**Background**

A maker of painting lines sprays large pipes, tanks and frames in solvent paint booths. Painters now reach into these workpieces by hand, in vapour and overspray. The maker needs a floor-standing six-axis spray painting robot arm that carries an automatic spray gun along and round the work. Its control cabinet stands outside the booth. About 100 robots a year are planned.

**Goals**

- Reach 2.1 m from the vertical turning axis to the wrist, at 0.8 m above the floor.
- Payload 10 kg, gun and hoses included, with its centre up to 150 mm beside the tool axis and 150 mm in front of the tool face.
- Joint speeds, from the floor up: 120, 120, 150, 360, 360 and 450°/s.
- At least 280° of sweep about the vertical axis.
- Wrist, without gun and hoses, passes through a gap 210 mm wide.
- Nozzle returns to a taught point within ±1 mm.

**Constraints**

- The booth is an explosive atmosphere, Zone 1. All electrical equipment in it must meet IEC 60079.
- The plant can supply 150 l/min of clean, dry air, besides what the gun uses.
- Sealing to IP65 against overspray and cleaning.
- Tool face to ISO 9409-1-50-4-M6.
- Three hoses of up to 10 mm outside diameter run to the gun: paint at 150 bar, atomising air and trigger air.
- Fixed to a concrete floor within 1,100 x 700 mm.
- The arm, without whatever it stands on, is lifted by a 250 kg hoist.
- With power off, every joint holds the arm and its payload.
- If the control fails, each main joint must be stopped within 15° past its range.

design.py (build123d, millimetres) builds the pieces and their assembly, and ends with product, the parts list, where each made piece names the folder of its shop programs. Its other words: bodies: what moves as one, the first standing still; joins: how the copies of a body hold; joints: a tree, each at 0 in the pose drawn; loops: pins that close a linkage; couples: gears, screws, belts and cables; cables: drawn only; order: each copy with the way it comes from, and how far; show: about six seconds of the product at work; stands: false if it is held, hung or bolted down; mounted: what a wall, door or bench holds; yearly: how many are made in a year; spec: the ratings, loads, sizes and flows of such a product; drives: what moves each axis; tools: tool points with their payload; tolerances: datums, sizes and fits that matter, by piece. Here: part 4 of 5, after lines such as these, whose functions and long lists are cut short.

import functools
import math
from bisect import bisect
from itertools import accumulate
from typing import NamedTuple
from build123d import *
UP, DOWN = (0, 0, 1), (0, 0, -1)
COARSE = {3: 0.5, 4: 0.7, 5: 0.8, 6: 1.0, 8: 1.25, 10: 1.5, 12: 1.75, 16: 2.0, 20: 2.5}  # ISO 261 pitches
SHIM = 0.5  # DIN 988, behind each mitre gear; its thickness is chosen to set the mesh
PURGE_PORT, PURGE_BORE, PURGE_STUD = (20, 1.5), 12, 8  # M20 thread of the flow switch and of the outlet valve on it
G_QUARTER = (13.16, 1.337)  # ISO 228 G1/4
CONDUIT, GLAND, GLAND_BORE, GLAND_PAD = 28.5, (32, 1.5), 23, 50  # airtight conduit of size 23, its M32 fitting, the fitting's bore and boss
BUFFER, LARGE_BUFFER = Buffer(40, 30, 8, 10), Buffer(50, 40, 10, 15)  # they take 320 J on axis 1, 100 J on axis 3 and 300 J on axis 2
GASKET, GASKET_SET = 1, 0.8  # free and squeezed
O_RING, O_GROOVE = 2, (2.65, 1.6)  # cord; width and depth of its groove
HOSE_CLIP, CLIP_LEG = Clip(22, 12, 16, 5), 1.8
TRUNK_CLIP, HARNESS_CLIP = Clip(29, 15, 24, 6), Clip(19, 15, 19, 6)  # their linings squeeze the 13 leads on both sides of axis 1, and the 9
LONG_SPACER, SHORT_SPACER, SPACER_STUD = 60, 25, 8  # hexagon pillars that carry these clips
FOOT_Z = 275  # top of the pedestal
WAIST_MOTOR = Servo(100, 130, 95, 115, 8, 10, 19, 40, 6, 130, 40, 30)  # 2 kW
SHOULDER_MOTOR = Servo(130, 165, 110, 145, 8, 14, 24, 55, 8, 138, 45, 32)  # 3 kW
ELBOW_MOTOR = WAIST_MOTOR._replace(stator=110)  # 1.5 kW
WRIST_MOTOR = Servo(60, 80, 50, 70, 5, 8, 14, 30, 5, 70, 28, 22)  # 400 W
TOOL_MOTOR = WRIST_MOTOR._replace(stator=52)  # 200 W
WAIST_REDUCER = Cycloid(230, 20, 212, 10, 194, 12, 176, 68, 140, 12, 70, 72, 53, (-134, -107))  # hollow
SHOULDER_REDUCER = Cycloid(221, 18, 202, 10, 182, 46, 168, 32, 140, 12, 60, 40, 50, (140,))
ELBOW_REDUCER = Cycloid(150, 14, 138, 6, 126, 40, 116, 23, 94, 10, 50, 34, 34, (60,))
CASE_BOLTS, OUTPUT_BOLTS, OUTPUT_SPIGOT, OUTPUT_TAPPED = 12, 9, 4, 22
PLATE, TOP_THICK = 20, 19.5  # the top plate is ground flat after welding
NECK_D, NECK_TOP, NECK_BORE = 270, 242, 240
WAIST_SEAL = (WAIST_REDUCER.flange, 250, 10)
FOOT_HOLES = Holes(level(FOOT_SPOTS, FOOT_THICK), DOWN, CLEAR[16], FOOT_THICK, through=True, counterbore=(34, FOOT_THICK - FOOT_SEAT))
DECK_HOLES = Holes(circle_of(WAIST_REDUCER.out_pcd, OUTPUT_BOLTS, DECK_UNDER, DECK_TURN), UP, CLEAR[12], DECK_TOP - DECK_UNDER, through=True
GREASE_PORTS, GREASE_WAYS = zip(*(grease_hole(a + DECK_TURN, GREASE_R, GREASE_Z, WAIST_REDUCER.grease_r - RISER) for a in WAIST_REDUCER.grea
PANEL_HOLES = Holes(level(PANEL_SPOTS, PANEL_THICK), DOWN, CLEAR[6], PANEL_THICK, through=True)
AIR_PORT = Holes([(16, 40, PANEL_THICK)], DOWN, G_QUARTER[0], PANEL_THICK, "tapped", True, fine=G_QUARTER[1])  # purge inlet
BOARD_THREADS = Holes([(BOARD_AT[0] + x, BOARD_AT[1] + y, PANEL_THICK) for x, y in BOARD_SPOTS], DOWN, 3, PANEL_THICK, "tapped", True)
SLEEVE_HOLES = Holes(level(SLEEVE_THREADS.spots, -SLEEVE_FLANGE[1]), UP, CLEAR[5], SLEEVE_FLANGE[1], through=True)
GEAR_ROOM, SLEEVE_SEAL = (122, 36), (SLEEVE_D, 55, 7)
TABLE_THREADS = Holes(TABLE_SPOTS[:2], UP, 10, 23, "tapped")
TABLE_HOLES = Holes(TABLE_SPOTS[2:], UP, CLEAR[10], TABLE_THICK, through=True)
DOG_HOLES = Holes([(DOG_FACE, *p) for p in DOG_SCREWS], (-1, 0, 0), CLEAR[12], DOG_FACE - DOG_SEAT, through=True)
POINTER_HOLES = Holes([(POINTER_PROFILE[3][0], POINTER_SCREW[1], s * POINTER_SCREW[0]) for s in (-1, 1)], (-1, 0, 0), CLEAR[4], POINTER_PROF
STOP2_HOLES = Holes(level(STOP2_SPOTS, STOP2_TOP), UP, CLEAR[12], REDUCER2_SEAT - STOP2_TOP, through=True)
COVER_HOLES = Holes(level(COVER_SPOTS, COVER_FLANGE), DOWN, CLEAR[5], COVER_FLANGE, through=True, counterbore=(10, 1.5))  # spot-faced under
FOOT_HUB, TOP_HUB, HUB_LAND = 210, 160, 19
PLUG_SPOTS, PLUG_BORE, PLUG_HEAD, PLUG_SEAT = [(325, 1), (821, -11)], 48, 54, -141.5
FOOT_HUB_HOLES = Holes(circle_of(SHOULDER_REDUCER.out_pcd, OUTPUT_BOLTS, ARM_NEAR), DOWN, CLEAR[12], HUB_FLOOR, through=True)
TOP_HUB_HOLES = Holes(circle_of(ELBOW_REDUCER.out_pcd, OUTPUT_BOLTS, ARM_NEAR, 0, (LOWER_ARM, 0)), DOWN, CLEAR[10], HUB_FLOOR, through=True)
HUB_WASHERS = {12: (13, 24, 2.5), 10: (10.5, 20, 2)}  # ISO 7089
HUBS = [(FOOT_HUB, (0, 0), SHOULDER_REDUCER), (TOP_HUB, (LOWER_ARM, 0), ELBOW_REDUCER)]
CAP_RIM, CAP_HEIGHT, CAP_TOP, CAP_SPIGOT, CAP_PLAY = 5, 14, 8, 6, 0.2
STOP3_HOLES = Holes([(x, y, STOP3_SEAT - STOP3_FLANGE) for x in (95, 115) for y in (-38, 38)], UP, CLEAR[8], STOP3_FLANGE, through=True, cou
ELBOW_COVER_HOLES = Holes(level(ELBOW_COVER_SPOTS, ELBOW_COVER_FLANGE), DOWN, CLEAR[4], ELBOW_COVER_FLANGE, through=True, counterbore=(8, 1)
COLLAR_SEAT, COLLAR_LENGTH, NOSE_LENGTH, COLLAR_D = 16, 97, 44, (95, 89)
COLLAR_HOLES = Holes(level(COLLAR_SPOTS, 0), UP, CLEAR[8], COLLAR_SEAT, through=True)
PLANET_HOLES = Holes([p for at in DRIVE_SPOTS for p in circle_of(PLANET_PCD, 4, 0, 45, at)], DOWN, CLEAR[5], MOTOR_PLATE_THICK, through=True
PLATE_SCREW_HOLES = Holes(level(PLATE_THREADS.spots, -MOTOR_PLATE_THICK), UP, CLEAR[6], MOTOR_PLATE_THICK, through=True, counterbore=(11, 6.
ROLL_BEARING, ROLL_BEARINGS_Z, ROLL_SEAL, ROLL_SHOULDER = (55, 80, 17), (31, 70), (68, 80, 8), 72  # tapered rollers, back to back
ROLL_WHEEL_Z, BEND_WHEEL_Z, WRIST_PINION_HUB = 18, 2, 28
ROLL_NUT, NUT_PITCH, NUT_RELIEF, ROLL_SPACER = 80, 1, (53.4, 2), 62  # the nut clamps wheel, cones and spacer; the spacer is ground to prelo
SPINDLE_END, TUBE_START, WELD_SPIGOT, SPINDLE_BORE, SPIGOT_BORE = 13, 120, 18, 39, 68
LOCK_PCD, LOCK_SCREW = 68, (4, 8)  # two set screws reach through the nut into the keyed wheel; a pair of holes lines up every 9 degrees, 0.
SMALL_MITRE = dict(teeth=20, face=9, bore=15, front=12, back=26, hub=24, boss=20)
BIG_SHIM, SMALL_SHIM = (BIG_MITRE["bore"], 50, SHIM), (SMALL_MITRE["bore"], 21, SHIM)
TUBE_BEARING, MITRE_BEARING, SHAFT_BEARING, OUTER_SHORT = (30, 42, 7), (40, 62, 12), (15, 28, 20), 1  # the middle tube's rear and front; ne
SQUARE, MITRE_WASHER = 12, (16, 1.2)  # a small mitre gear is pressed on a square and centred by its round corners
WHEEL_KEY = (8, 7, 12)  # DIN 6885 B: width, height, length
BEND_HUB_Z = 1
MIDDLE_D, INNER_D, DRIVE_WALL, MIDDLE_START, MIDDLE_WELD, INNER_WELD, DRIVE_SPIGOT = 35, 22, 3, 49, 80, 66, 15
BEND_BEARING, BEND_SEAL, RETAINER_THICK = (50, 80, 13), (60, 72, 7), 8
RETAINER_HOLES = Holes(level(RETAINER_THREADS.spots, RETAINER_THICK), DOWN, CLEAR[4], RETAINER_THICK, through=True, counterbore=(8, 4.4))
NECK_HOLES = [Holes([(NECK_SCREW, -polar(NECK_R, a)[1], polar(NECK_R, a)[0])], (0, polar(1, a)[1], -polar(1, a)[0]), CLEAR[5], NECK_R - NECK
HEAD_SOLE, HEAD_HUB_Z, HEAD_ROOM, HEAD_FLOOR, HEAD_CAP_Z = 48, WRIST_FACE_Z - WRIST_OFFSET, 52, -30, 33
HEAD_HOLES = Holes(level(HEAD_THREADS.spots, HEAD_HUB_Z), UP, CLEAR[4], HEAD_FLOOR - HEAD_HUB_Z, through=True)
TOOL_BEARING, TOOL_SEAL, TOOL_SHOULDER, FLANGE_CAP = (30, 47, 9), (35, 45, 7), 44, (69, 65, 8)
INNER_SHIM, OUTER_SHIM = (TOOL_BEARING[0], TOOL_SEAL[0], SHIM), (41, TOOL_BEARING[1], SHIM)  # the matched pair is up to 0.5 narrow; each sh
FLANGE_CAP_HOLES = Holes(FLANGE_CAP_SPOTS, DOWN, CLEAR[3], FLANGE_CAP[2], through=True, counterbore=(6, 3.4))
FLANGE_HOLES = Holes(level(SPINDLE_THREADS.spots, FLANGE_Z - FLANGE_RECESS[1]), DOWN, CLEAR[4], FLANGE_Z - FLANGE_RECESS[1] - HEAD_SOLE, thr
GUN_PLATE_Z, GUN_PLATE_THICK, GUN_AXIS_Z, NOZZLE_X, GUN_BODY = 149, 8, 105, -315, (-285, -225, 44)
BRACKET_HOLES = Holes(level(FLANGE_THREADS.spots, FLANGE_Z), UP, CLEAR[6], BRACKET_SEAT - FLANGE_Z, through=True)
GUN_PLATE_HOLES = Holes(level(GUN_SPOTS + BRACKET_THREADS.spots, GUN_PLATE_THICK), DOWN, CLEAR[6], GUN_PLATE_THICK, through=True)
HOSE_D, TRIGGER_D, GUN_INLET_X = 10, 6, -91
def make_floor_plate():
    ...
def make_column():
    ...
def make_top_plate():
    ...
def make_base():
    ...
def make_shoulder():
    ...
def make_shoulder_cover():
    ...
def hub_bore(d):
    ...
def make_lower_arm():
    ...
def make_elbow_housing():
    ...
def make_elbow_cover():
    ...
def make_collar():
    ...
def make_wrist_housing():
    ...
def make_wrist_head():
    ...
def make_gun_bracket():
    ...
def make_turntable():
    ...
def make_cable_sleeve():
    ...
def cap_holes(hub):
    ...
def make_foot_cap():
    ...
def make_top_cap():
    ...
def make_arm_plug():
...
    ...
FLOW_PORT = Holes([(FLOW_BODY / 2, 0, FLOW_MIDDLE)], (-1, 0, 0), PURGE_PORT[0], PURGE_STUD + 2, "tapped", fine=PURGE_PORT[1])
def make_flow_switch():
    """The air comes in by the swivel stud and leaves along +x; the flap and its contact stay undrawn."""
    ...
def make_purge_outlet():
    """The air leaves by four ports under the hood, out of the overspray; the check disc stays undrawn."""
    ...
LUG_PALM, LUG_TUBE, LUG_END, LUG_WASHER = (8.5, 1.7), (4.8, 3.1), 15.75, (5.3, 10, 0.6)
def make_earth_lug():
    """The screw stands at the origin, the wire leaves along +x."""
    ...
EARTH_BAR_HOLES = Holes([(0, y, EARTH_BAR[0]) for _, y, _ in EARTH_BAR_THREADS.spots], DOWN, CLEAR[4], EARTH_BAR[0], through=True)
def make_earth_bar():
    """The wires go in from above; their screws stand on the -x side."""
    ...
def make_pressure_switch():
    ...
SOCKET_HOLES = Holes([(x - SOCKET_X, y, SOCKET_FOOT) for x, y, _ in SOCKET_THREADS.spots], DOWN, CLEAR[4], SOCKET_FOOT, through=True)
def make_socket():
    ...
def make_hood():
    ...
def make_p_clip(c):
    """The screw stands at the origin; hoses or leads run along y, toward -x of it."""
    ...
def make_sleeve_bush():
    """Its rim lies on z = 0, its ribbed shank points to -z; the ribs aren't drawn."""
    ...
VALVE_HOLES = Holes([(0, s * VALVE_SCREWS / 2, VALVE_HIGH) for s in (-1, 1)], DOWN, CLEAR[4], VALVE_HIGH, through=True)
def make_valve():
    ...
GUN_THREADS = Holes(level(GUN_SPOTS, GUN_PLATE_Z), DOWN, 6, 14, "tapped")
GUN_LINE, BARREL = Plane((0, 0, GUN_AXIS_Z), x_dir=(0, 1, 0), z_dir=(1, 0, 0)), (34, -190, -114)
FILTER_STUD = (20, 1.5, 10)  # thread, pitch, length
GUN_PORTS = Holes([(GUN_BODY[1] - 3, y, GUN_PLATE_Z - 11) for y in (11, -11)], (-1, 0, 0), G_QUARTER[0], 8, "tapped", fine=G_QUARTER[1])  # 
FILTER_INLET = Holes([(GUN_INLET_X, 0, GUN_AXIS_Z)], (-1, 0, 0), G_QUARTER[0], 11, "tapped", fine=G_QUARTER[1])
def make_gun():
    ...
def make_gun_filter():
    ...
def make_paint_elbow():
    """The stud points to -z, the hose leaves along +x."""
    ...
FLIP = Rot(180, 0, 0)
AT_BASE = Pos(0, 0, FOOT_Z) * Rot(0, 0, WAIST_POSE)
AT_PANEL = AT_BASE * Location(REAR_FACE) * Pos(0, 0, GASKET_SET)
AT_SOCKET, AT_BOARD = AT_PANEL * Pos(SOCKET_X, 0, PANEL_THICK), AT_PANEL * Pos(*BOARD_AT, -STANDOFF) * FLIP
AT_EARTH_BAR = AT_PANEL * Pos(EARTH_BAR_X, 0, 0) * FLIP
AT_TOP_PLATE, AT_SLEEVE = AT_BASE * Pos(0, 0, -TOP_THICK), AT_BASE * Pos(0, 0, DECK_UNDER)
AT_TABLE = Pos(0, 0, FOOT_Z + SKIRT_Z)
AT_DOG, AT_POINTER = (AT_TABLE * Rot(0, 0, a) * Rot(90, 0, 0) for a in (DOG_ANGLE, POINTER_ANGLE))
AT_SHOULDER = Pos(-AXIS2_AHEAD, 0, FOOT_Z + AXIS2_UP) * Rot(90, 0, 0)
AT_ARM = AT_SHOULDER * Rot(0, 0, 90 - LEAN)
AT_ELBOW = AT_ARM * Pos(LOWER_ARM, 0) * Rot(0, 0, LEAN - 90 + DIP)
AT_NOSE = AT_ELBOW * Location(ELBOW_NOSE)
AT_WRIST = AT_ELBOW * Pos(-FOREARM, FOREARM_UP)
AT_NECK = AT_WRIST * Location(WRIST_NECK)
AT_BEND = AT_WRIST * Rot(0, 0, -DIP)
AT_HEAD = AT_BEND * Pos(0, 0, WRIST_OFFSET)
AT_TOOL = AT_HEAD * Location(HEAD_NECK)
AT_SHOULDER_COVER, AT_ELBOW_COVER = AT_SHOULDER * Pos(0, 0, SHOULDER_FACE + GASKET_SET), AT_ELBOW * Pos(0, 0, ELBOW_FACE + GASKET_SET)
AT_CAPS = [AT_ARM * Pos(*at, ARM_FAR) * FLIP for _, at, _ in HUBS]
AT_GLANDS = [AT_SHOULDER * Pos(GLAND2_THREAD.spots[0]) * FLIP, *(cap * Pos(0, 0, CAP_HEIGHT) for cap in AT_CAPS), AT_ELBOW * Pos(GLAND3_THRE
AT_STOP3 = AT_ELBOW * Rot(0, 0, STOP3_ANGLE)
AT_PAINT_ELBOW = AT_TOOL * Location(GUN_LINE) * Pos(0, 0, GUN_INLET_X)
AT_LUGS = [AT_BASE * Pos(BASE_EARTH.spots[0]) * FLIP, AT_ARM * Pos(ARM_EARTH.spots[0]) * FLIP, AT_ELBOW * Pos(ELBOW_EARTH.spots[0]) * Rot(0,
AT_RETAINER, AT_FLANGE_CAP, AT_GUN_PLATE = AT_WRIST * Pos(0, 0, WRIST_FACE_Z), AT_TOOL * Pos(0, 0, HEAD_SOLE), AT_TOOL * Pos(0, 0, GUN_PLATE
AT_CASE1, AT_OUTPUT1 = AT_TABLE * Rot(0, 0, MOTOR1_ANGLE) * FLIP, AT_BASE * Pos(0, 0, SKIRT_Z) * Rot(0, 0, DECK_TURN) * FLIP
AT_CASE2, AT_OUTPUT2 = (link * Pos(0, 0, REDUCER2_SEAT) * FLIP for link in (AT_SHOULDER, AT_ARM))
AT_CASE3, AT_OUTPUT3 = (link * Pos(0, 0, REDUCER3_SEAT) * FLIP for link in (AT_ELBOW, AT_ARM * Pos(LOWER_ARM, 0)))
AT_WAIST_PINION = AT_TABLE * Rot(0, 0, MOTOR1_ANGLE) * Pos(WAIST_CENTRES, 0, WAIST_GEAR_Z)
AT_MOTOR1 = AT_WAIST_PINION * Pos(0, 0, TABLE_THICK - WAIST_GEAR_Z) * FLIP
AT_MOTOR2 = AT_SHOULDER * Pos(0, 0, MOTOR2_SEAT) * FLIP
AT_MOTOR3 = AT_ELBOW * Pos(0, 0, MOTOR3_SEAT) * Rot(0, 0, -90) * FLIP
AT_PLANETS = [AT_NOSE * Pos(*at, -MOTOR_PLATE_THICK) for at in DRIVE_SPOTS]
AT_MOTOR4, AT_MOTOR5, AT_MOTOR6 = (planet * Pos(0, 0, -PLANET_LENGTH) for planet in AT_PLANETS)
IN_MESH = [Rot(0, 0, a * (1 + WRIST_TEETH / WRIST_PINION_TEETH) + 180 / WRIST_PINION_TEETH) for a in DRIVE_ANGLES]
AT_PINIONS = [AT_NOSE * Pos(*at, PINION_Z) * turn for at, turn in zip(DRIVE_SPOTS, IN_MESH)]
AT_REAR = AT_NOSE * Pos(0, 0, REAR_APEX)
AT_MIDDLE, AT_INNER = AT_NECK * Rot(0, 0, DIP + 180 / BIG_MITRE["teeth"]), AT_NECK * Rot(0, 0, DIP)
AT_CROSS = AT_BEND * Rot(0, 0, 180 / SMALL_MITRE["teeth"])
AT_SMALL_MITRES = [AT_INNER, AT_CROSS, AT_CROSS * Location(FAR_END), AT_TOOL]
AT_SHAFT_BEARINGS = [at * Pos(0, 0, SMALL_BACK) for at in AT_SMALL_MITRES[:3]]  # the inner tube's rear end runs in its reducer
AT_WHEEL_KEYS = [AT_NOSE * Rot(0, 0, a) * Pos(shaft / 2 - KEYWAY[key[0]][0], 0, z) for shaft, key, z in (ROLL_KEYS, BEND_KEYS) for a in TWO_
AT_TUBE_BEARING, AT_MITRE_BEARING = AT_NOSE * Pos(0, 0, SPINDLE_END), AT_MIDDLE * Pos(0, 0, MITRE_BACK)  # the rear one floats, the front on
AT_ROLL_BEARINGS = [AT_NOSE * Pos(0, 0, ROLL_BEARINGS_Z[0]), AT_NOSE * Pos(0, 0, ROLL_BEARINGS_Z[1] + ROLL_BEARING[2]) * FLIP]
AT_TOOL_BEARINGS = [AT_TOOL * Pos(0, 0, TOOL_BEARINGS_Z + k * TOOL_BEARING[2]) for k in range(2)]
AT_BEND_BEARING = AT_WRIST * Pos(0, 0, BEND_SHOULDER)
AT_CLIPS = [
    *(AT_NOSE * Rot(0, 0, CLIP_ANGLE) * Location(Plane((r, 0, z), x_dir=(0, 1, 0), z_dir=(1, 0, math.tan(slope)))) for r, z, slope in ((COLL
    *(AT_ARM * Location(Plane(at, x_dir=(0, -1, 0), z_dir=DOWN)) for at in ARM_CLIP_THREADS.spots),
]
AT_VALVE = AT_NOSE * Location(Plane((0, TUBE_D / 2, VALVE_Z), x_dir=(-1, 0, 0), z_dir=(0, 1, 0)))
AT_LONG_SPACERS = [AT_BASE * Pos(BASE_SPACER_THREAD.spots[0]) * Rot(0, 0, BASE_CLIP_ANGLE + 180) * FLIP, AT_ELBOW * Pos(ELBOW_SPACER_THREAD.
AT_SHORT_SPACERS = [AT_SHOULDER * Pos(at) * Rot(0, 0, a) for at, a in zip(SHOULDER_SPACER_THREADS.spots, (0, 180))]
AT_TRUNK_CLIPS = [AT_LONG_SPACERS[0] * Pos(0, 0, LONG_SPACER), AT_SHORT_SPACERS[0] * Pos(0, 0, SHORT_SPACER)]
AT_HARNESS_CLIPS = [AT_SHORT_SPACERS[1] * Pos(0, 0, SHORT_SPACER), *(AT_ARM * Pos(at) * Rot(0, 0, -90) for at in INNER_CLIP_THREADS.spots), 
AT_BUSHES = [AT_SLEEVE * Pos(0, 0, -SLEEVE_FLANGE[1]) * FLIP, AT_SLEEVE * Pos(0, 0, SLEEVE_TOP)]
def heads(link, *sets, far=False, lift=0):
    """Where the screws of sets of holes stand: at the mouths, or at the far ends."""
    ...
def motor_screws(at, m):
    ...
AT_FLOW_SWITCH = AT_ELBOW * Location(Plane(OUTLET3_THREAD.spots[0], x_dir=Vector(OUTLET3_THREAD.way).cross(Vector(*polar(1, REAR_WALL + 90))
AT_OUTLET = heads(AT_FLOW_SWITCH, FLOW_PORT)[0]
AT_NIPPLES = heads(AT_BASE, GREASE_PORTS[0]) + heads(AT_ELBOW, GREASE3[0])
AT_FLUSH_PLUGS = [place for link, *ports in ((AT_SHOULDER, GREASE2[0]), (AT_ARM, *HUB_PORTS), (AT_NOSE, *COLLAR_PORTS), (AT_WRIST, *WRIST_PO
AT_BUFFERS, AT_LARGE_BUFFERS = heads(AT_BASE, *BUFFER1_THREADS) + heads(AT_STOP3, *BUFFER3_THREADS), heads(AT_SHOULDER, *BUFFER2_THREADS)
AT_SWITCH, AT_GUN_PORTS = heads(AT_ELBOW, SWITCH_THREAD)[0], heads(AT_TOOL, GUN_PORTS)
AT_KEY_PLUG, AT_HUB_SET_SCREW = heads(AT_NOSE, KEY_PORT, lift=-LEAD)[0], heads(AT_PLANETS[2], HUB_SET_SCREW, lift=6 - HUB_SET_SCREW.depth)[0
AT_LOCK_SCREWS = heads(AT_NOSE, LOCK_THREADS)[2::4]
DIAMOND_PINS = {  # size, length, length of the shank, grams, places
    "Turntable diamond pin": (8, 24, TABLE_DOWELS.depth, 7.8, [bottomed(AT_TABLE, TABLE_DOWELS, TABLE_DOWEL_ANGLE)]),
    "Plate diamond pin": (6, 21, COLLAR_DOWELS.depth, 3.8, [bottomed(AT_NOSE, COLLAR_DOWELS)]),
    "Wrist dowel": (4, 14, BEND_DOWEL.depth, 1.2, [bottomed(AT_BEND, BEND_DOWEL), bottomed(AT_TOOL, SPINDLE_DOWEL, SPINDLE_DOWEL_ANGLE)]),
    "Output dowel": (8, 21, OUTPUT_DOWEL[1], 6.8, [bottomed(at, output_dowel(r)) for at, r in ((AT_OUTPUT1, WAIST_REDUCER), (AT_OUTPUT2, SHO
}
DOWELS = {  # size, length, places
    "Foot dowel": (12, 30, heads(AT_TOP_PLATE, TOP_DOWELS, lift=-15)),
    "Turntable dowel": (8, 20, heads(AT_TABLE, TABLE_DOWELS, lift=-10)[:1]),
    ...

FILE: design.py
# Screws are of class 12.9 and go in with threadlocker, which also seals those in through holes.
# Metal joints that hold grease or purge air (motor flanges, reducers' outputs, cable sleeve, foot, collar, motor plate, neck, retainer, flange cap) are made up with flange sealant.
SCREWS = {  # thread, length, places
    "Foot bolt": (16, 40, heads(AT_BASE, FOOT_HOLES, lift=3)),
    "Deck screw": (12, 40, heads(AT_BASE, DECK_HOLES)),
    "Sleeve screw": (5, 12, heads(AT_SLEEVE, SLEEVE_HOLES)),
    "Panel screw": (6, 16, heads(AT_PANEL, PANEL_HOLES)),
    "Socket screw": (4, 10, heads(AT_SOCKET, SOCKET_HOLES)),
    "Board screw": (3, 6, heads(AT_BOARD, BOARD_HOLES)),
    "Earth bar screw": (4, 16, heads(AT_EARTH_BAR, EARTH_BAR_HOLES)),
    "Turntable screw": (10, 40, [AT_TABLE * Pos(x, y, -WAIST_REDUCER.thick) * FLIP for x, y, _ in TABLE_THREADS.spots]),
    "Shoulder foot screw": (10, 90, heads(AT_TABLE, TABLE_HOLES, lift=WAIST_REDUCER.thick)),
    "Waist motor screw": (8, 25, motor_screws(AT_MOTOR1, WAIST_MOTOR)),
    "Dog screw": (12, 35, heads(AT_DOG, DOG_HOLES)),
    "Pointer screw": (4, 12, heads(AT_POINTER, POINTER_HOLES)),
    "Shoulder reducer screw": (10, 40, heads(AT_CASE2, case_holes(SHOULDER_REDUCER))),
    "Shoulder motor screw": (8, 30, motor_screws(AT_MOTOR2, SHOULDER_MOTOR)),
    "Shoulder stop screw": (12, 120, heads(AT_SHOULDER, STOP2_HOLES)),
    "Shoulder cover screw": (5, 16, heads(AT_SHOULDER_COVER, COVER_HOLES)),
    "Foot hub screw": (12, 40, heads(AT_ARM, FOOT_HUB_HOLES, far=True, lift=HUB_WASHERS[12][2])),
    "Top hub screw": (10, 40, heads(AT_ARM, TOP_HUB_HOLES, far=True, lift=HUB_WASHERS[10][2])),
    "Earth screw": (5, 10, [at * Pos(0, 0, LUG_PALM[1] + LUG_WASHER[2]) for at in AT_LUGS]),
    "Hub cap screw": (5, 16, [place for cap, (hub, _, _) in zip(AT_CAPS, HUBS) for place in heads(cap, cap_holes(hub))]),
    "Arm clip screw": (5, 12, [clip * Pos(0, 0, CLIP_LEG) for clip in AT_CLIPS[2:]]),
    "Harness clip screw": (6, 12, [clip * Pos(0, 0, CLIP_LEG) for clip in AT_TRUNK_CLIPS + AT_HARNESS_CLIPS]),
    "Elbow reducer screw": (6, 25, heads(AT_CASE3, case_holes(ELBOW_REDUCER))),
    "Elbow motor screw": (8, 25, motor_screws(AT_MOTOR3, ELBOW_MOTOR)),
    "Elbow stop screw": (8, 25, heads(AT_STOP3, STOP3_HOLES)),
    "Elbow cover screw": (4, 12, heads(AT_ELBOW_COVER, ELBOW_COVER_HOLES)),
    "Collar screw": (8, 40, heads(AT_NOSE, COLLAR_HOLES, far=True)),
    "Motor plate screw": (6, 16, heads(AT_NOSE, PLATE_SCREW_HOLES)),
    "Planetary screw": (5, 16, heads(AT_NOSE, PLANET_HOLES)),
    "Wrist motor screw": (5, 20, [place for at in (AT_MOTOR4, AT_MOTOR5, AT_MOTOR6) for place in motor_screws(at, WRIST_MOTOR)]),
    "Collar clip screw": (5, 10, [AT_CLIPS[0] * Pos(0, 0, CLIP_LEG)]),
    "Tube clip screw": (5, 8, [AT_CLIPS[1] * Pos(0, 0, CLIP_LEG)]),
    "Valve screw": (4, 30, heads(AT_VALVE, VALVE_HOLES)),
    "Retainer screw": (4, 12, heads(AT_RETAINER, RETAINER_HOLES)),
    "Head screw": (4, 25, heads(AT_HEAD, HEAD_HOLES, far=True)),
    "Flange cap screw": (3, 12, heads(AT_FLANGE_CAP, FLANGE_CAP_HOLES)),
    "Mitre screw": (4, 10, [at * Pos(0, 0, SMALL_MITRE["front"] - MITRE_WASHER[1]) * FLIP for at in AT_SMALL_MITRES]),
    "Tool flange screw": (4, 20, heads(AT_TOOL, FLANGE_HOLES)),
    "Bracket screw": (6, 25, heads(AT_TOOL, BRACKET_HOLES, far=True)),
    "Gun plate screw": (6, 20, heads(AT_GUN_PLATE, GUN_PLATE_HOLES)),
}


def screws(name):
    d, length, places = SCREWS[name]
    return [place * make_cap_screw(d, length) for place in places]


def dowels(name):
    d, length, places = DOWELS[name]
    return [place * make_dowel(d, length) for place in places]


def diamond_pins(name):
    *size, _, places = DIAMOND_PINS[name]
    return [place * make_diamond_pin(*size) for place in places]


if __name__ == "__main__":
    gasket_play = Pos(0, 0, -(GASKET + GASKET_SET) / 2)
    wrist_stator, wrist_rotor, wrist_brake, wrist_encoder = (make(WRIST_MOTOR) for make in (make_stator, make_rotor, make_brake, make_encoder))
    planet_case, planet_input, planet_output = make_planet_case(), make_planet_input(), make_planet_output()
    big_mitre, small_mitre, inner_end = make_large_mitre(), make_small_mitre(), make_inner_end()
    plug, gland, clip, flush_plug = make_arm_plug(), make_conduit_fitting(), make_p_clip(HOSE_CLIP), make_flush_plug()
    assembly = Compound(children=[
        AT_BASE * Pos(0, 0, -FOOT_Z) * make_floor_plate(),  # Floor plate-1
        AT_BASE * Pos(0, 0, PLATE - FOOT_Z) * make_column(),  # Column-1
        AT_TOP_PLATE * make_top_plate(),  # Top plate-1
        *dowels("Foot dowel"),  # Foot dowel
        AT_BASE * make_base(),  # Base-1
        *[place * make_washer(17, 30, 3) for place in heads(AT_BASE, FOOT_HOLES)],  # Foot washer
        *screws("Foot bolt"),  # Foot bolt
        AT_BASE * Pos(0, 0, NECK_TOP - 1) * FLIP * make_seal(WAIST_SEAL),  # Waist seal-1
        AT_OUTPUT1 * make_cycloid_output(WAIST_REDUCER),  # Waist reducer output-1
        *diamond_pins("Output dowel"),  # Output dowel
        *screws("Deck screw"),  # Deck screw
        AT_SLEEVE * make_cable_sleeve(),  # Cable sleeve-1
        *screws("Sleeve screw"),  # Sleeve screw
        *[place * make_sleeve_bush() for place in AT_BUSHES],  # Sleeve bush
        *[place * make_standoff(*SPACERS["Long spacer"]) for place in AT_LONG_SPACERS],  # Long spacer
        *[place * make_standoff(*SPACERS["Short spacer"]) for place in AT_SHORT_SPACERS],  # Short spacer
        *[place * make_p_clip(TRUNK_CLIP) for place in AT_TRUNK_CLIPS],  # Trunk clip
        *[place * make_p_clip(HARNESS_CLIP) for place in AT_HARNESS_CLIPS],  # Harness clip
        *screws("Harness clip screw"),  # Harness clip screw
        *[place * make_buffer(BUFFER) for place in AT_BUFFERS],  # Buffer
        *[place * make_grease_nipple() for place in AT_NIPPLES],  # Grease nipple
        heads(AT_BASE, GREASE_PORTS[1])[0] * make_grease_plug(),  # Grease plug-1
        AT_PANEL * gasket_play * make_panel_gasket(),  # Panel gasket-1
        AT_PANEL * make_connector_panel(),  # Connector panel-1
        *screws("Panel screw"),  # Panel screw
        AT_SOCKET * make_socket(),  # Connector socket-1
        AT_SOCKET * make_hood(),  # Connector hood-1
        *screws("Socket screw"),  # Socket screw
        heads(AT_PANEL, AIR_PORT)[0] * make_air_fitting(8),  # Purge inlet-1
        *[place * make_standoff(*BOARD_STANDOFF) for place in heads(AT_PANEL, BOARD_THREADS, far=True)],  # Standoff
        AT_BOARD * make_encoder_board(),  # Encoder board-1
        *screws("Board screw"),  # Board screw
        AT_EARTH_BAR * make_earth_bar(),  # Earth bar-1
        *screws("Earth bar screw"),  # Earth bar screw

        AT_TABLE * make_turntable(),  # Turntable-1
        AT_TABLE * Pos(0, 0, GEAR_ROOM[1] + SLEEVE_SEAL[2]) * FLIP * make_seal(SLEEVE_SEAL),  # Sleeve seal-1
        *dowels("Turntable dowel"),  # Turntable dowel
        *diamond_pins("Turntable diamond pin"),  # Turntable diamond pin
        AT_CASE1 * make_cycloid_case(WAIST_REDUCER),  # Waist reducer case-1
        AT_CASE1 * make_centre_gear(),  # Waist reducer centre gear-1
        AT_CASE1 * Pos(0, 0, -WAIST_REDUCER.sunk / 2) * make_o_ring(WAIST_REDUCER.pilot),  # Waist O-ring-1
        *screws("Turntable screw"),  # Turntable screw
        *screws("Shoulder foot screw"),  # Shoulder foot screw
        AT_MOTOR1 * make_stator(WAIST_MOTOR),  # Waist motor stator-1
        AT_MOTOR1 * make_rotor(WAIST_MOTOR),  # Waist motor rotor-1
        AT_MOTOR1 * make_brake(WAIST_MOTOR),  # Waist motor brake-1
        AT_MOTOR1 * make_encoder(WAIST_MOTOR),  # Waist motor encoder-1
        *screws("Waist motor screw"),  # Waist motor screw
        AT_WAIST_PINION * make_waist_pinion(),  # Waist pinion-1
        heads(AT_WAIST_PINION, WAIST_SET_SCREW, lift=8 - WAIST_SET_SCREW.depth)[0] * make_set_screw(6, 8),  # Waist pinion set screw-1
        AT_DOG * make_stop_dog(),  # Stop dog-1
        *screws("Dog screw"),  # Dog screw
        AT_POINTER * make_zero_pointer(),  # Zero pointer-1
        *screws("Pointer screw"),  # Pointer screw

        AT_SHOULDER * make_shoulder(),  # Shoulder-1
        AT_CASE2 * make_cycloid_case(SHOULDER_REDUCER),  # Shoulder reducer case-1
        AT_CASE2 * make_input_gear(SHOULDER_REDUCER, SHOULDER_MOTOR),  # Shoulder reducer input-1
        AT_OUTPUT2 * make_cycloid_output(SHOULDER_REDUCER),  # Shoulder reducer output-1
        AT_CASE2 * Pos(0, 0, -SHOULDER_REDUCER.sunk / 2) * make_o_ring(SHOULDER_REDUCER.pilot),  # Shoulder O-ring-1
        *screws("Shoulder reducer screw"),  # Shoulder reducer screw
        AT_MOTOR2 * make_stator(SHOULDER_MOTOR),  # Shoulder motor stator-1
        AT_MOTOR2 * make_rotor(SHOULDER_MOTOR),  # Shoulder motor rotor-1
        AT_MOTOR2 * make_brake(SHOULDER_MOTOR),  # Shoulder motor brake-1
        AT_MOTOR2 * make_encoder(SHOULDER_MOTOR),  # Shoulder motor encoder-1
        *screws("Shoulder motor screw"),  # Shoulder motor screw
        AT_SHOULDER * make_shoulder_stop(),  # Shoulder stop-1
        *dowels("Shoulder stop dowel"),  # Shoulder stop dowel
        *screws("Shoulder stop screw"),  # Shoulder stop screw
        *[place * make_buffer(LARGE_BUFFER) for place in AT_LARGE_BUFFERS],  # Large buffer
        *[place * flush_plug for place in AT_FLUSH_PLUGS],  # Flush plug
        AT_SHOULDER_COVER * gasket_play * make_shoulder_gasket(),  # Shoulder gasket-1
        AT_SHOULDER_COVER * make_shoulder_cover(),  # Shoulder cover-1
        *screws("Shoulder cover screw"),  # Shoulder cover screw
        *[place * gland for place in AT_GLANDS],  # Conduit fitting

        AT_ARM * make_lower_arm(),  # Lower arm-1
        *[place * make_washer(*HUB_WASHERS[12]) for place in heads(AT_ARM, FOOT_HUB_HOLES, far=True)],  # Foot hub washer
        *[place * make_washer(*HUB_WASHERS[10]) for place in heads(AT_ARM, TOP_HUB_HOLES, far=True)],  # Top hub washer
        *[place * make_earth_lug() for place in AT_LUGS],  # Earth lug
        *[place * Pos(0, 0, LUG_PALM[1]) * make_washer(*LUG_WASHER) for place in AT_LUGS],  # Earth lock washer
        *screws("Earth screw"),  # Earth screw
        *screws("Foot hub screw"),  # Foot hub screw
        *screws("Top hub screw"),  # Top hub screw
        *[AT_ARM * Pos(*at, PLUG_SEAT) * plug for at in PLUG_SPOTS],  # Arm plug
        AT_CAPS[0] * make_foot_cap(),  # Foot cap-1
        AT_CAPS[0] * Pos(0, 0, -CAP_SPIGOT / 2) * make_o_ring(hub_bore(FOOT_HUB)),  # Foot cap O-ring-1
        AT_CAPS[1] * make_top_cap(),  # Top cap-1
        AT_CAPS[1] * Pos(0, 0, -CAP_SPIGOT / 2) * make_o_ring(hub_bore(TOP_HUB)),  # Top cap O-ring-1
        *screws("Hub cap screw"),  # Hub cap screw
        *[place * clip for place in AT_CLIPS],  # Hose clip
        *screws("Arm clip screw"),  # Arm clip screw

        AT_ELBOW * make_elbow_housing(),  # Elbow housing-1
        AT_CASE3 * make_cycloid_case(ELBOW_REDUCER),  # Elbow reducer case-1
        AT_CASE3 * Rot(0, 0, 90) * make_input_gear(ELBOW_REDUCER, ELBOW_MOTOR),  # Elbow reducer input-1
        AT_OUTPUT3 * make_cycloid_output(ELBOW_REDUCER),  # Elbow reducer output-1
        AT_CASE3 * Pos(0, 0, -ELBOW_REDUCER.sunk / 2) * make_o_ring(ELBOW_REDUCER.pilot),  # Elbow O-ring-1
        *screws("Elbow reducer screw"),  # Elbow reducer screw
        AT_MOTOR3 * make_stator(ELBOW_MOTOR),  # Elbow motor stator-1
        AT_MOTOR3 * make_rotor(ELBOW_MOTOR),  # Elbow motor rotor-1
        AT_MOTOR3 * make_brake(ELBOW_MOTOR),  # Elbow motor brake-1
        AT_MOTOR3 * make_encoder(ELBOW_MOTOR),  # Elbow motor encoder-1
        *screws("Elbow motor screw"),  # Elbow motor screw
        AT_STOP3 * make_elbow_stop(),  # Elbow stop-1
        *dowels("Elbow stop dowel"),  # Elbow stop dowel
        *screws("Elbow stop screw"),  # Elbow stop screw
        AT_SWITCH * make_pressure_switch(),  # Pressure switch-1
        AT_FLOW_SWITCH * make_flow_switch(),  # Flow switch-1
        AT_OUTLET * make_purge_outlet(),  # Purge outlet-1
        AT_ELBOW_COVER * gasket_play * make_elbow_gasket(),  # Elbow gasket-1
        AT_ELBOW_COVER * make_elbow_cover(),  # Elbow cover-1
        *screws("Elbow cover screw"),  # Elbow cover screw

        AT_NOSE * make_motor_plate(),  # Motor plate-1
        *dowels("Plate dowel"),  # Plate dowel
        *diamond_pins("Plate diamond pin"),  # Plate diamond pin
        *screws("Motor plate screw"),  # Motor plate screw
        AT_KEY_PLUG * make_set_screw(8, 8),  # Key port plug-1
        *[place * planet_case for place in AT_PLANETS[:2]],  # Planetary case
        *[place * planet_input for place in AT_PLANETS[:2]],  # Planetary input
        *[place * turn * planet_output for place, turn in zip(AT_PLANETS, IN_MESH)],  # Planetary output
        AT_PLANETS[2] * planet_case,  # Tool planetary case-1
        AT_PLANETS[2] * planet_input,  # Tool planetary input-1
        AT_PLANETS[2] * make_planet_hollow_output(),  # Tool planetary output-1
        AT_HUB_SET_SCREW * make_set_screw(5, 6),  # Hub set screw-1
        *screws("Planetary screw"),  # Planetary screw
        *[place * wrist_stator for place in (AT_MOTOR4, AT_MOTOR5)],  # Wrist motor stator
        *[place * wrist_rotor for place in (AT_MOTOR4, AT_MOTOR5)],  # Wrist motor rotor
        *[place * wrist_brake for place in (AT_MOTOR4, AT_MOTOR5)],  # Wrist motor brake
        *[place * wrist_encoder for place in (AT_MOTOR4, AT_MOTOR5)],  # Wrist motor encoder
        AT_MOTOR6 * make_stator(TOOL_MOTOR),  # Tool motor stator-1
        AT_MOTOR6 * make_rotor(TOOL_MOTOR),  # Tool motor rotor-1
        AT_MOTOR6 * make_brake(TOOL_MOTOR),  # Tool motor brake-1
        AT_MOTOR6 * make_encoder(TOOL_MOTOR),  # Tool motor encoder-1
        *screws("Wrist motor screw"),  # Wrist motor screw
        AT_PINIONS[0] * make_roll_pinion(),  # Roll pinion-1
        AT_PINIONS[1] * make_bend_pinion(),  # Bend pinion-1
        AT_NOSE * make_collar(),  # Collar-1
        *screws("Collar screw"),  # Collar screw
        *screws("Collar clip screw"),  # Collar clip screw
        *[place * make_taper_cup() for place in AT_ROLL_BEARINGS],  # Roll bearing outer ring

        *[place * make_taper_cone() for place in AT_ROLL_BEARINGS],  # Roll bearing inner ring
        *[place * make_taper_rollers() for place in AT_ROLL_BEARINGS],  # Roll bearing rollers
        AT_NOSE * Pos(0, 0, COLLAR_LENGTH - 1) * FLIP * make_seal(ROLL_SEAL),  # Roll seal-1

        AT_NOSE * make_roll_spindle(),  # Roll spindle-1
        AT_NOSE * Pos(0, 0, TUBE_START) * make_forearm_tube(),  # Forearm tube-1
        AT_NECK * make_forearm_end(),  # Forearm end-1
        AT_NOSE * make_roll_seal_ring(),  # Roll seal ring-1
        AT_NOSE * make_roll_spacer(),  # Roll spacer-1
        *[place * make_key(WHEEL_KEY) for place in AT_WHEEL_KEYS],  # Wheel key
        AT_NOSE * Pos(0, 0, ROLL_WHEEL_Z) * make_roll_wheel(),  # Roll wheel-1
        AT_NOSE * make_roll_nut(),  # Roll nut-1
        *[place * make_set_screw(*LOCK_SCREW) for place in AT_LOCK_SCREWS],  # Nut lock screw
        *screws("Tube clip screw"),  # Tube clip screw
        AT_VALVE * make_valve(),  # Trigger valve-1
        *screws("Valve screw"),  # Valve screw
        AT_NOSE * Pos(0, 0, MIDDLE_START) * make_middle_tube(),  # Middle tube-1
        AT_NOSE * make_middle_stub(),  # Middle tube stub-1
        AT_MIDDLE * make_middle_end(),  # Middle tube end-1
        AT_TUBE_BEARING * make_bearing_ring(TUBE_BEARING, True),  # Tube bearing outer ring-1
        AT_TUBE_BEARING * make_bearing_ring(TUBE_BEARING, False),  # Tube bearing inner ring-1
        AT_TUBE_BEARING * make_balls(TUBE_BEARING),  # Tube bearing balls-1
        AT_MITRE_BEARING * make_bearing_ring(MITRE_BEARING, True),  # Mitre bearing outer ring-1
        AT_MITRE_BEARING * make_bearing_ring(MITRE_BEARING, False),  # Mitre bearing inner ring-1
        AT_MITRE_BEARING * make_balls(MITRE_BEARING),  # Mitre bearing balls-1
        AT_NOSE * Pos(0, 0, BEND_HUB_Z) * make_bend_wheel(),  # Bend wheel-1
        *[place * big_mitre for place in (AT_MIDDLE, AT_BEND)],  # Large mitre gear
        *[place * Pos(0, 0, MITRE_BACK - SHIM) * make_washer(*BIG_SHIM) for place in (AT_MIDDLE, AT_BEND)],  # Large shim
        AT_REAR * Pos(0, 0, INNER_WELD) * make_inner_tube(),  # Inner tube-1
        *[place * inner_end for place in (AT_REAR, AT_INNER)],  # Inner tube end
        *[place * make_bearing_ring(SHAFT_BEARING, True, False, OUTER_SHORT) for place in AT_SHAFT_BEARINGS],  # Shaft bearing outer ring
        *[place * make_bearing_ring(SHAFT_BEARING, False, False) for place in AT_SHAFT_BEARINGS],  # Shaft bearing inner ring
        *[place * small_mitre for place in AT_SMALL_MITRES],  # Small mitre gear
        *[place * Pos(0, 0, SMALL_BACK - SHIM) * make_washer(*SMALL_SHIM) for place in AT_SMALL_MITRES],  # Small shim
        *[place * Pos(0, 0, SMALL_MITRE["front"]) * FLIP * make_washer(4.3, *MITRE_WASHER) for place in AT_SMALL_MITRES],  # Mitre washer
        *screws("Mitre screw"),  # Mitre screw

        AT_WRIST * make_wrist_housing(),  # Wrist housing-1
        *[place * make_countersunk_screw(5, 12) for place in heads(AT_WRIST, *NECK_HOLES)],  # Neck screw
        AT_BEND_BEARING * make_bearing_ring(BEND_BEARING, True, False),  # Bend bearing outer ring-1
        AT_BEND_BEARING * make_bearing_ring(BEND_BEARING, False, False),  # Bend bearing inner ring-1
        AT_RETAINER * make_bearing_retainer(),  # Bearing retainer-1
        AT_RETAINER * Pos(0, 0, RETAINER_THICK) * FLIP * make_seal(BEND_SEAL),  # Bend seal-1
        *screws("Retainer screw"),  # Retainer screw
        AT_BEND * make_bend_shaft(),  # Bend shaft-1
        *diamond_pins("Wrist dowel"),  # Wrist dowel
        AT_CROSS * make_cross_shaft(),  # Cross shaft-1
        AT_HEAD * make_wrist_head(),  # Wrist head-1
        AT_RETAINER * make_bend_seal_ring(),  # Bend seal ring-1
        *screws("Head screw"),  # Head screw
        AT_HEAD * Pos(0, 0, HEAD_CAP_Z) * make_head_cap(),  # Head cap-1
        AT_TOOL * make_tool_spindle(),  # Tool spindle-1
        *[place * make_bearing_ring(TOOL_BEARING, True) for place in AT_TOOL_BEARINGS],  # Tool bearing outer ring
        *[place * make_bearing_ring(TOOL_BEARING, False) for place in AT_TOOL_BEARINGS],  # Tool bearing inner ring
        *[place * make_balls(TOOL_BEARING) for place in AT_TOOL_BEARINGS],  # Tool bearing balls
        AT_FLANGE_CAP * FLIP * make_washer(*INNER_SHIM),  # Inner ring shim-1
        AT_FLANGE_CAP * FLIP * make_washer(*OUTER_SHIM),  # Outer ring shim-1
        AT_FLANGE_CAP * make_flange_cap(),  # Flange cap-1
        AT_FLANGE_CAP * Pos(0, 0, FLANGE_CAP[2]) * FLIP * make_seal(TOOL_SEAL),  # Tool seal-1
        *screws("Flange cap screw"),  # Flange cap screw
        AT_TOOL * make_tool_flange(),  # Tool flange-1
        *screws("Tool flange screw"),  # Tool flange screw

        *dowels("Bracket dowel"),  # Bracket dowel-1
        AT_TOOL * make_gun_bracket(),  # Gun bracket-1
        *screws("Bracket screw"),  # Bracket screw
        AT_GUN_PLATE * make_gun_plate(),  # Gun plate-1
        *screws("Gun plate screw"),  # Gun plate screw
        AT_TOOL * make_gun(),  # Spray gun-1
        AT_TOOL * make_gun_filter(),  # Gun filter-1
        AT_PAINT_ELBOW * make_paint_elbow(),  # Paint elbow-1
        AT_GUN_PORTS[0] * make_air_fitting(HOSE_D),  # Air fitting-1
        AT_GUN_PORTS[1] * make_air_fitting(TRIGGER_D),  # Trigger fitting-1
    ])


# ---- The product


def n(name, *numbers):
    """Copies of a piece by their numbers; all screws or dowels of a set if none is given."""
    sets = SCREWS | DOWELS | DIAMOND_PINS
    return [f"{name}-{k}" for k in numbers or (range(1, len(sets[name][-1]) + 1) if name in sets else [1])]


def each(*names):
    return [copy for name in names for copy in (n(name) if isinstance(name, str) else n(*name))]


def spot(at, *p):
    return [round(v, 3) for v in (at * Pos(*p or (0, 0, 0))).position]


def way(at, *d):
    return [round(v, 6) for v in (at * Pos(*d or UP)).position - at.position]


def thread(male, d, pitch, start, end):
    return {"male": male, "d": d, "pitch": pitch, "from": [round(v, 3) for v in start], "to": [round(v, 3) for v in end]}


def stud(d, pitch, length):
    return [thread(True, d, pitch, (0, 0, 0), (0, 0, -length))]


def pillar(d, across, high, stud_length, deep):
    return [*stud(d, COARSE[d], stud_length), thread(False, d, COARSE[d], (0, 0, high), (0, 0, high - deep))]


def tapped(*sets):
    return [thread(False, h.d, h.pitch, p, Vector(p) + Vector(h.way) * h.depth) for h in sets for p in h.spots]


MADE_THREADS = {name: [thread(male, ROLL_BEARING[0], NUT_PITCH, (0, 0, SPINDLE_END), (0, 0, ROLL_WHEEL_Z))] for name, male in (("Roll spindle", True), ("Roll nut", False))}


def made(name, material, finish):
    return {name: {"folder": name.lower().replace(" ", "_"), "material": material, "finish": finish, **({"threads": MADE_THREADS[name]} if name in MADE_THREADS else {})}}


def bought(name, sold_as, material, finish, grams, threads=None):
    return {name: {"bought": sold_as, "material": material, "finish": finish, "grams": grams, **({"threads": threads} if threads else {})}}


def servo(name, sold_as, *grams):
    parts = [("stator", "aluminium", "black paint"), ("rotor", "steel", "ground steel"), ("brake", "steel", "dark grey paint"), ("encoder", "aluminium", "#b02a20 paint")]
    return {k: v for (part, *look), g in zip(parts, grams) for k, v in bought(f"{name} motor {part}", f"AC servo motor {sold_as}, 3000 rpm, 24 V brake, 17 bit absolute encoder that counts its turns without a battery and also reports the winding's thermistor", *look, g).items()}


def cycloid(name, r, sold_as, inner, *grams):
    return {**bought(f"{name} reducer case", sold_as, "steel", "blackened steel", grams[0]), **bought(f"{name} reducer output", sold_as, "steel", "ground steel", grams[1], tapped(output_threads(r))), **bought(f"{name} reducer {inner}", sold_as, "steel", "ground steel", grams[2])}


def planetary(name, sold_as, threads=None):
    return {**bought(f"{name} case", sold_as, "aluminium", "aluminium", 620, tapped(*PLANET_THREADS)), **bought(f"{name} input", sold_as, "steel", "ground steel", 110), **bought(f"{name} output", sold_as, "steel", "ground steel", 370, threads)}


ROLLING = {"Roll": ["rollers"], "Tube": ["balls"], "Mitre": ["balls"], "Tool": ["balls"], "Shaft": [], "Bend": []}


def bearing(name, kind, size, rating, *grams):
    sold_as = f"{kind} {' x '.join(map(str, size))}, {rating} kN"
    return {k: v for part, g in zip(("outer ring", "inner ring", *ROLLING[name]), grams) for k, v in bought(f"{name} bearing {part}", sold_as, "bearing steel", "ground steel", g).items()}


def seal(name, size, grams):
    return bought(f"{name} seal", f"rotary shaft seal {' x '.join(map(str, size))}, type A, fkm", "rubber FKM", "black rubber", grams)


WHITE, BLACK, CAST, ALLOY, GEAR_STEEL, WELDABLE = "#e8e8e6 paint", "black paint", "aluminium A356", "aluminium 6061-T6", "case-hardening steel 16MnCr5", "structural steel S355"
MADE = [
    *[(name, "mild steel S235", "#26272a paint") for name in ("Floor plate", "Column", "Top plate")],
    ("Base", "ductile iron", BLACK), ("Connector panel", "mild steel S235", BLACK), ("Stop dog", "alloy steel 42CrMo4", WHITE),
    *[(name, CAST, WHITE) for name in ("Shoulder", "Shoulder cover", "Lower arm", "Elbow housing", "Elbow cover", "Collar", "Wrist housing", "Wrist head", "Gun bracket")],
    *[(name, ALLOY, WHITE) for name in ("Turntable", "Zero pointer", "Foot cap", "Top cap", "Shoulder stop", "Elbow stop", "Bearing retainer", "Head cap", "Flange cap")],
    *[(name, WELDABLE, WHITE) for name in ("Roll spindle", "Forearm tube", "Forearm end")],
    ("Cable sleeve", ALLOY, "#55524c anodised aluminium"), ("Motor plate", ALLOY, "aluminium"), ("Gun plate", ALLOY, "aluminium"),
    *[(name, GEAR_STEEL, "ground steel") for name in ("Waist pinion", "Roll pinion", "Bend pinion", "Roll wheel", "Bend wheel")],
    *[(name, "bearing steel 100Cr6", "ground steel") for name in ("Roll seal ring", "Bend seal ring")], ("Roll nut", "steel C45", "steel"), ("Roll spacer", "steel C45", "steel"),
    *[(name, WELDABLE, "steel") for name in ("Middle tube", "Middle tube stub", "Middle tube end", "Inner tube", "Inner tube end")],
    *[(name, "alloy steel 42CrMo4", "steel") for name in ("Bend shaft", "Cross shaft", "Tool spindle")],
    ("Tool flange", "steel C45", "blackened steel"), ("Arm plug", "acetal (POM)", "black plastic"), ("Encoder board", "FR4", "green"),
    *[(f"{name} gasket", "rubber FKM", "#8c8c8c rubber") for name in ("Panel", "Shoulder", "Elbow")],
]
CONNECTOR, GUN = "heavy-duty modular connector size 16 B, three modules of 3 contacts 40 A and 4 contacts 10 A, one of 36 signal contacts 4 A, and earth, bulkhead housing and hood with 2 glands M25, IP65", "automatic air-assisted airless spray gun, 250 bar, air trigger"
FILTER_ENDS = (*FILTER_STUD[:2], (BARREL[1], 0, GUN_AXIS_Z), (BARREL[1] - FILTER_STUD[2], 0, GUN_AXIS_Z))
PIECES = [
    *[made(*row) for row in MADE],
    {name: {"bought": f"ISO4762 M{d}x{length}", **({"finish": "blackened steel"} if "cover" in name else {})} for name, (d, length, _) in SCREWS.items()},
    {"Foot washer": {"bought": "ISO7089 M16"}, "Foot hub washer": {"bought": "ISO7089 M12"}, "Top hub washer": {"bought": "ISO7089 M10"}},
    {"Neck screw": {"bought": "ISO10642 M5x12"}, "Waist pinion set screw": {"bought": "ISO4026 M6x8"}, "Hub set screw": {"bought": "ISO4026 M5x6"}, "Key port plug": {"bought": "ISO4026 M8x8"}, "Nut lock screw": {"bought": "ISO4026 M4x8"}},
    {name: {"bought": f"ISO2338 {d}x{length}"} for name, (d, length, _) in DOWELS.items()},
    *[bought(name, f"diamond locating pin {d} x {length}, shank m6, head g6, hardened", "steel", "ground steel", grams) for name, (d, length, _, grams, _) in DIAMOND_PINS.items()],
    {f"{name} O-ring": {"bought": f"ORING {o_ring_bore(d)}x{O_RING}"} for name, d in (("Waist", WAIST_REDUCER.pilot), ("Shoulder", SHOULDER_REDUCER.pilot), ("Elbow", ELBOW_REDUCER.pilot), ("Foot cap", hub_bore(FOOT_HUB)), ("Top cap", hub_bore(TOP_HUB)))},
    servo("Waist", "2 kW, 6.4 N m, 220 V, with oil seal", 4500, 1900, 1200, 300), servo("Shoulder", "3 kW, 9.6 N m, 220 V, with oil seal", 7800, 3400, 2100, 400), servo("Elbow", "1.5 kW, 4.8 N m, 220 V, with oil seal", 3700, 1500, 1200, 300),
    servo("Wrist", "400 W, 1.27 N m, 220 V", 900, 300, 380, 120), servo("Tool", "200 W, 0.64 N m, 220 V", 620, 200, 380, 120),
    cycloid("Waist", WAIST_REDUCER, "hollow cycloidal reducer 50:1 with centre gear, 980 N m", "centre gear", 5200, 11500, 1800),
    cycloid("Shoulder", SHOULDER_REDUCER, "cycloidal reducer 150:1, 1200 N m", "input", 4000, 12400, 500), cycloid("Elbow", ELBOW_REDUCER, "cycloidal reducer 120:1, 450 N m", "input", 1700, 4700, 300),
    planetary("Planetary", "precision planetary reducer size 60, 25:1, 40 N m, backlash 3 arcmin"), planetary("Tool planetary", "precision planetary reducer size 60, hollow shaft with a square of 12, 40:1, 40 N m, backlash 3 arcmin", tapped(HUB_SET_SCREW)),
    bearing("Roll", "taper roller bearing 32911,", ROLL_BEARING, "static 66", 89, 128, 49), bearing("Tube", "thin section bearing", TUBE_BEARING, "radial, 2.9", 12, 10.2, 2.8), bearing("Mitre", "deep groove ball bearing 6908 2RS,", MITRE_BEARING, "static 10", 60, 45, 18),
    bearing("Shaft", "needle roller and angular contact ball bearing NKIB 5902,", SHAFT_BEARING, "static 13.6", 36, 16), bearing("Tool", "angular contact ball bearing 7906 A, 30 degrees, matched back to back with preload,", TOOL_BEARING, "static 5.9", 23, 18, 6),
    bearing("Bend", "crossed roller bearing RB5013", BEND_BEARING, 20.9, 156.8, 113.2),
    seal("Waist", WAIST_SEAL, 95), seal("Sleeve", SLEEVE_SEAL, 8), seal("Roll", ROLL_SEAL, 16), seal("Bend", BEND_SEAL, 13), seal("Tool", TOOL_SEAL, 6),
    bought("Large mitre gear", "mitre gear module 2, 33 teeth, bore 40 with two flats 36 apart, case-hardened, lapped to 0.02 backlash", "steel", "blackened steel", 172), bought("Small mitre gear", "mitre gear module 2, 20 teeth, square bore 12, case-hardened, lapped to 0.02 backlash", "steel", "blackened steel", 64),  # a gear cutter makes them to these sizes, and marks each with its mounting distance
    bought("Wheel key", "feather key DIN 6885 B 8 x 7 x 12", "steel", "steel", 5.3),
    bought("Large shim", "shim ring 40 x 50 x 0.5, steel, DIN 988", "steel", "steel", 2.8), bought("Small shim", "shim ring 15 x 21 x 0.5, steel, DIN 988", "steel", "steel", 0.67),
    bought("Inner ring shim", "precision shim ring 30 x 35 x 0.5, steel", "steel", "steel", 1), bought("Outer ring shim", "precision shim ring 41 x 47 x 0.5, steel", "steel", "steel", 1.6),
    bought("Mitre washer", "large or penny washer M4, 16 x 1.2, zinc steel", "steel", "zinc steel", 1.8),
    bought("Standoff", "brass board spacer M3 x 8 with a 6 mm stud", "brass", "brass", 1.8, pillar(*BOARD_STANDOFF)),
    *[bought(name, f"hexagon spacer M6 x {size[2]} with an {SPACER_STUD} mm stud, steel", "steel", "zinc steel", grams, pillar(*size)) for (name, size), grams in zip(SPACERS.items(), (39, 15.6))],
    *[bought(name, f"cushioned loop clamp {c.bore} mm, {c.wide} wide, for M{c.screw}", "steel", "zinc steel", grams) for name, c, grams in (("Trunk clip", TRUNK_CLIP, 18), ("Harness clip", HARNESS_CLIP, 13))],
    bought("Sleeve bush", "push-in cable protection bush for a 39 mm bore, round mouth", "PA6", "black plastic", 8),
    bought("Earth bar", "brass earth bar 10 x 10 x 90, 9 screw terminals 4 mm2", "brass", "brass", 68),
    *[bought(name, f"polyurethane buffer {b.d} x {b.high}, 95 Shore A, stud M{b.stud} x {b.length}", "rubber", "black rubber", grams, stud(b.stud, COARSE[b.stud], b.length)) for name, b, grams in (("Buffer", BUFFER, 60), ("Large buffer", LARGE_BUFFER, 125))],
    bought("Earth lug", "bare ring terminal 4 mm2, M5", "copper, tinned", "tin", 1.5), bought("Earth lock washer", "toothed lock washer DIN 6797 A, M5, 10 x 0.6", "spring steel", "zinc steel", 0.2),  # teeth not drawn
    bought("Flow switch", "air flow switch, flap type, swivel stud M20 x 1.5, closes above 90 l/min, Ex ia", "aluminium", "aluminium", 75, [*stud(*PURGE_PORT, PURGE_STUD), *tapped(FLOW_PORT)]),
    bought("Purge outlet", "hooded air vent M20 x 1.5 with check disc and spark gauze, opens at 12 mbar, 120 l/min at 20 mbar", "brass", "nickel-plated", 65, stud(*PURGE_PORT, PURGE_STUD)),
    bought("Conduit fitting", "swivel conduit fitting M32 x 1.5, size 23, with a round mouth, airtight, IP66", "brass", "nickel-plated", 190, stud(*GLAND, 8)),
    bought("Flush plug", "taper screw plug DIN906 M10x1, steel, hexagon socket 5", "steel", "zinc steel", 3.9, stud(10, 1, 8)),
    bought("Grease nipple", "cone-head lubricating nipple M10x1", "steel", "zinc steel", 6.1, stud(10, 1, 5.5)), bought("Grease plug", "screw plug M10x1, hexagon head", "steel", "zinc steel", 11, stud(10, 1, 8)),
    bought("Purge inlet", "push-in pneumatic fitting G1/4, 8 mm tube, straight, 10 bar", "brass", "nickel-plated", 22.7, stud(*G_QUARTER, 7)), bought("Pressure switch", "pressure switch G1/4, 2 to 50 mbar, set to 10 mbar, Ex ia", "stainless steel", "stainless steel", 85, stud(*G_QUARTER, 9)),
    bought("Connector socket", CONNECTOR, "aluminium", "#8f9396 paint", 330), bought("Connector hood", CONNECTOR, "aluminium", "#8f9396 paint", 420),
    bought("Hose clip", "cushioned loop clamp 22 mm, 12 wide, for M5", "steel", "zinc steel", 10.5), bought("Trigger valve", "pneumatic solenoid valve 3/2, 24 V DC 2 W, Ex m", "aluminium", "#55585e paint", 130),
    bought("Spray gun", GUN, "stainless steel", "stainless steel", 950, [*tapped(GUN_THREADS, GUN_PORTS), thread(False, *FILTER_ENDS)]),
    bought("Gun filter", "inline paint filter, 100 mesh, 250 bar", "aluminium", "#6b4a38 paint", 220, [thread(True, *FILTER_ENDS), *tapped(FILTER_INLET)]),
    bought("Paint elbow", "swivel elbow G1/4, swaged on the paint hose, 250 bar", "stainless steel", "stainless steel", 75, stud(*G_QUARTER, 10)),
    *[bought(name, f"push-in pneumatic fitting G1/4, {tube} mm tube, straight, 10 bar", "brass", "nickel-plated", grams, stud(*G_QUARTER, 7)) for name, tube, grams in (("Air fitting", HOSE_D, 29), ("Trigger fitting", TRIGGER_D, 21.7))],
]


def motor(name, k=1):
    return each(*[(f"{name} motor {part}", k) for part in ("stator", "brake", "encoder")])


def outer(name, *numbers):
    return each(*[(f"{name} bearing {part}", *numbers) for part in ("outer ring", *ROLLING[name])])


def inner(name, *numbers):
    return n(f"{name} bearing inner ring", *numbers)


def small_mitre_set(k):
    return each(("Small mitre gear", k), ("Small shim", k), ("Mitre washer", k), ("Mitre screw", k))


HUB_WASHER_SETS = [(f"{hub} hub washer", *range(1, OUTPUT_BOLTS + 1)) for hub in ("Foot", "Top")]
BODIES = {
    "base": each("Floor plate", "Base"),
    "turret": [*motor("Waist"), *motor("Shoulder"), *each(
        "Turntable", "Sleeve seal", "Turntable dowel", "Turntable diamond pin", "Waist reducer case", "Waist O-ring", "Turntable screw", "Shoulder foot screw", "Waist motor screw", "Stop dog", "Dog screw", "Zero pointer", "Pointer screw",
        "Shoulder", "Shoulder reducer case", "Shoulder O-ring", "Shoulder reducer screw", "Shoulder motor screw", "Shoulder stop", "Shoulder stop dowel", "Shoulder stop screw", ("Large buffer", 1, 2),
        "Shoulder gasket", "Shoulder cover", "Shoulder cover screw", "Conduit fitting", "Flush plug", ("Short spacer", 1, 2), ("Trunk clip", 2), "Harness clip", ("Harness clip screw", 2, 3))],
    "lower arm": each("Lower arm", "Shoulder reducer output", "Elbow reducer output", ("Output dowel", 2, 3), ("Flush plug", 2, 3), "Foot hub screw", "Top hub screw", *HUB_WASHER_SETS, ("Earth lug", 2), ("Earth lock washer", 2), ("Earth screw", 2), ("Arm plug", 1, 2), "Foot cap", "Foot cap O-ring", "Top cap", "Top cap O-ring", "Hub cap screw", ("Conduit fitting", 2, 3), ("Hose clip", 3, 4), "Arm clip screw", ("Harness clip", 2, 3), ("Harness clip screw", 4, 5)),
    "elbow": [*motor("Elbow"), *motor("Wrist"), *motor("Wrist", 2), *motor("Tool"), *outer("Roll", 1, 2), *each(
        "Elbow housing", "Elbow reducer case", "Elbow O-ring", "Elbow reducer screw", "Elbow motor screw", "Elbow gasket", "Elbow cover", "Elbow cover screw", ("Conduit fitting", 4), ("Long spacer", 2), ("Harness clip", 4), ("Harness clip screw", 6), "Flow switch", "Purge outlet", "Pressure switch", ("Grease nipple", 2), ("Earth lug", 3), ("Earth lock washer", 3), ("Earth screw", 3),
        "Elbow stop", "Elbow stop dowel", "Elbow stop screw", ("Buffer", 3, 4), "Motor plate", "Plate dowel", "Plate diamond pin", "Motor plate screw", "Key port plug", ("Flush plug", 4, 5),
        ("Planetary case", 1, 2), "Tool planetary case", "Planetary screw", "Wrist motor screw", "Collar", "Collar screw", "Hose clip", "Collar clip screw", "Roll seal")],
    "forearm": [*inner("Roll", 1, 2), *outer("Tube"), *outer("Mitre"), *each(
        "Roll spindle", "Forearm tube", "Forearm end", "Roll seal ring", "Roll spacer", ("Wheel key", 1, 2), "Roll wheel", "Roll nut", ("Nut lock screw", 1, 2), ("Hose clip", 2), "Tube clip screw", "Trigger valve", "Valve screw",
        "Wrist housing", ("Flush plug", 6, 7), ("Neck screw", 1, 2, 3, 4), "Bend bearing outer ring", "Bearing retainer", "Bend seal", "Retainer screw")],
    "head": [*inner("Bend"), *outer("Shaft", 2, 3), *outer("Tool", 1, 2), *each("Wrist head", "Bend seal ring", ("Flush plug", 8, 9), "Bend shaft", ("Wrist dowel", 1), ("Large mitre gear", 2), ("Large shim", 2), "Head screw", "Head cap", "Outer ring shim", "Flange cap", "Tool seal", "Flange cap screw")],
    "flange": [*inner("Tool", 1, 2), *small_mitre_set(4), *each("Tool spindle", ("Wrist dowel", 2), "Inner ring shim", "Tool flange", "Tool flange screw", "Bracket dowel", "Gun bracket", "Bracket screw", "Gun plate", "Gun plate screw", "Spray gun", "Gun filter", "Paint elbow", "Air fitting", "Trigger fitting")],
    "centre gear": each("Waist reducer centre gear"),
    "waist rotor": each("Waist motor rotor", "Waist pinion", "Waist pinion set screw"),
    "shoulder rotor": each("Shoulder motor rotor", "Shoulder reducer input"),
    "elbow rotor": each("Elbow motor rotor", "Elbow reducer input"),
    "roll pinion": each("Planetary output", "Roll pinion"),
    "roll rotor": each("Wrist motor rotor", "Planetary input"),
    "middle tube": [*inner("Tube"), *inner("Mitre"), *outer("Shaft", 1), *each("Middle tube", "Middle tube stub", "Middle tube end", "Large mitre gear", "Large shim", ("Wheel key", 3, 4))],
    "bend wheel": each("Bend wheel"),
    "bend pinion": each(("Planetary output", 2), "Bend pinion"),
    "bend rotor": each(("Wrist motor rotor", 2), ("Planetary input", 2)),
    "cross shaft": [*inner("Shaft", 2, 3), *small_mitre_set(2), *small_mitre_set(3), *each("Cross shaft")],
    "inner tube": [*inner("Shaft", 1), *small_mitre_set(1), *each("Inner tube", ("Inner tube end", 1, 2), "Tool planetary output", "Hub set screw")],
    "tool rotor": each("Tool motor rotor", "Tool planetary input"),
}


def hinge(name, on, moves, at, *reach):
    return {"name": name, "type": "hinge", "on": on, "moves": moves, "at": spot(at), "axis": way(at), **({"range": list(reach)} if reach else {})}


def spinner(name, on, at):
    return hinge(name, on, name, at)
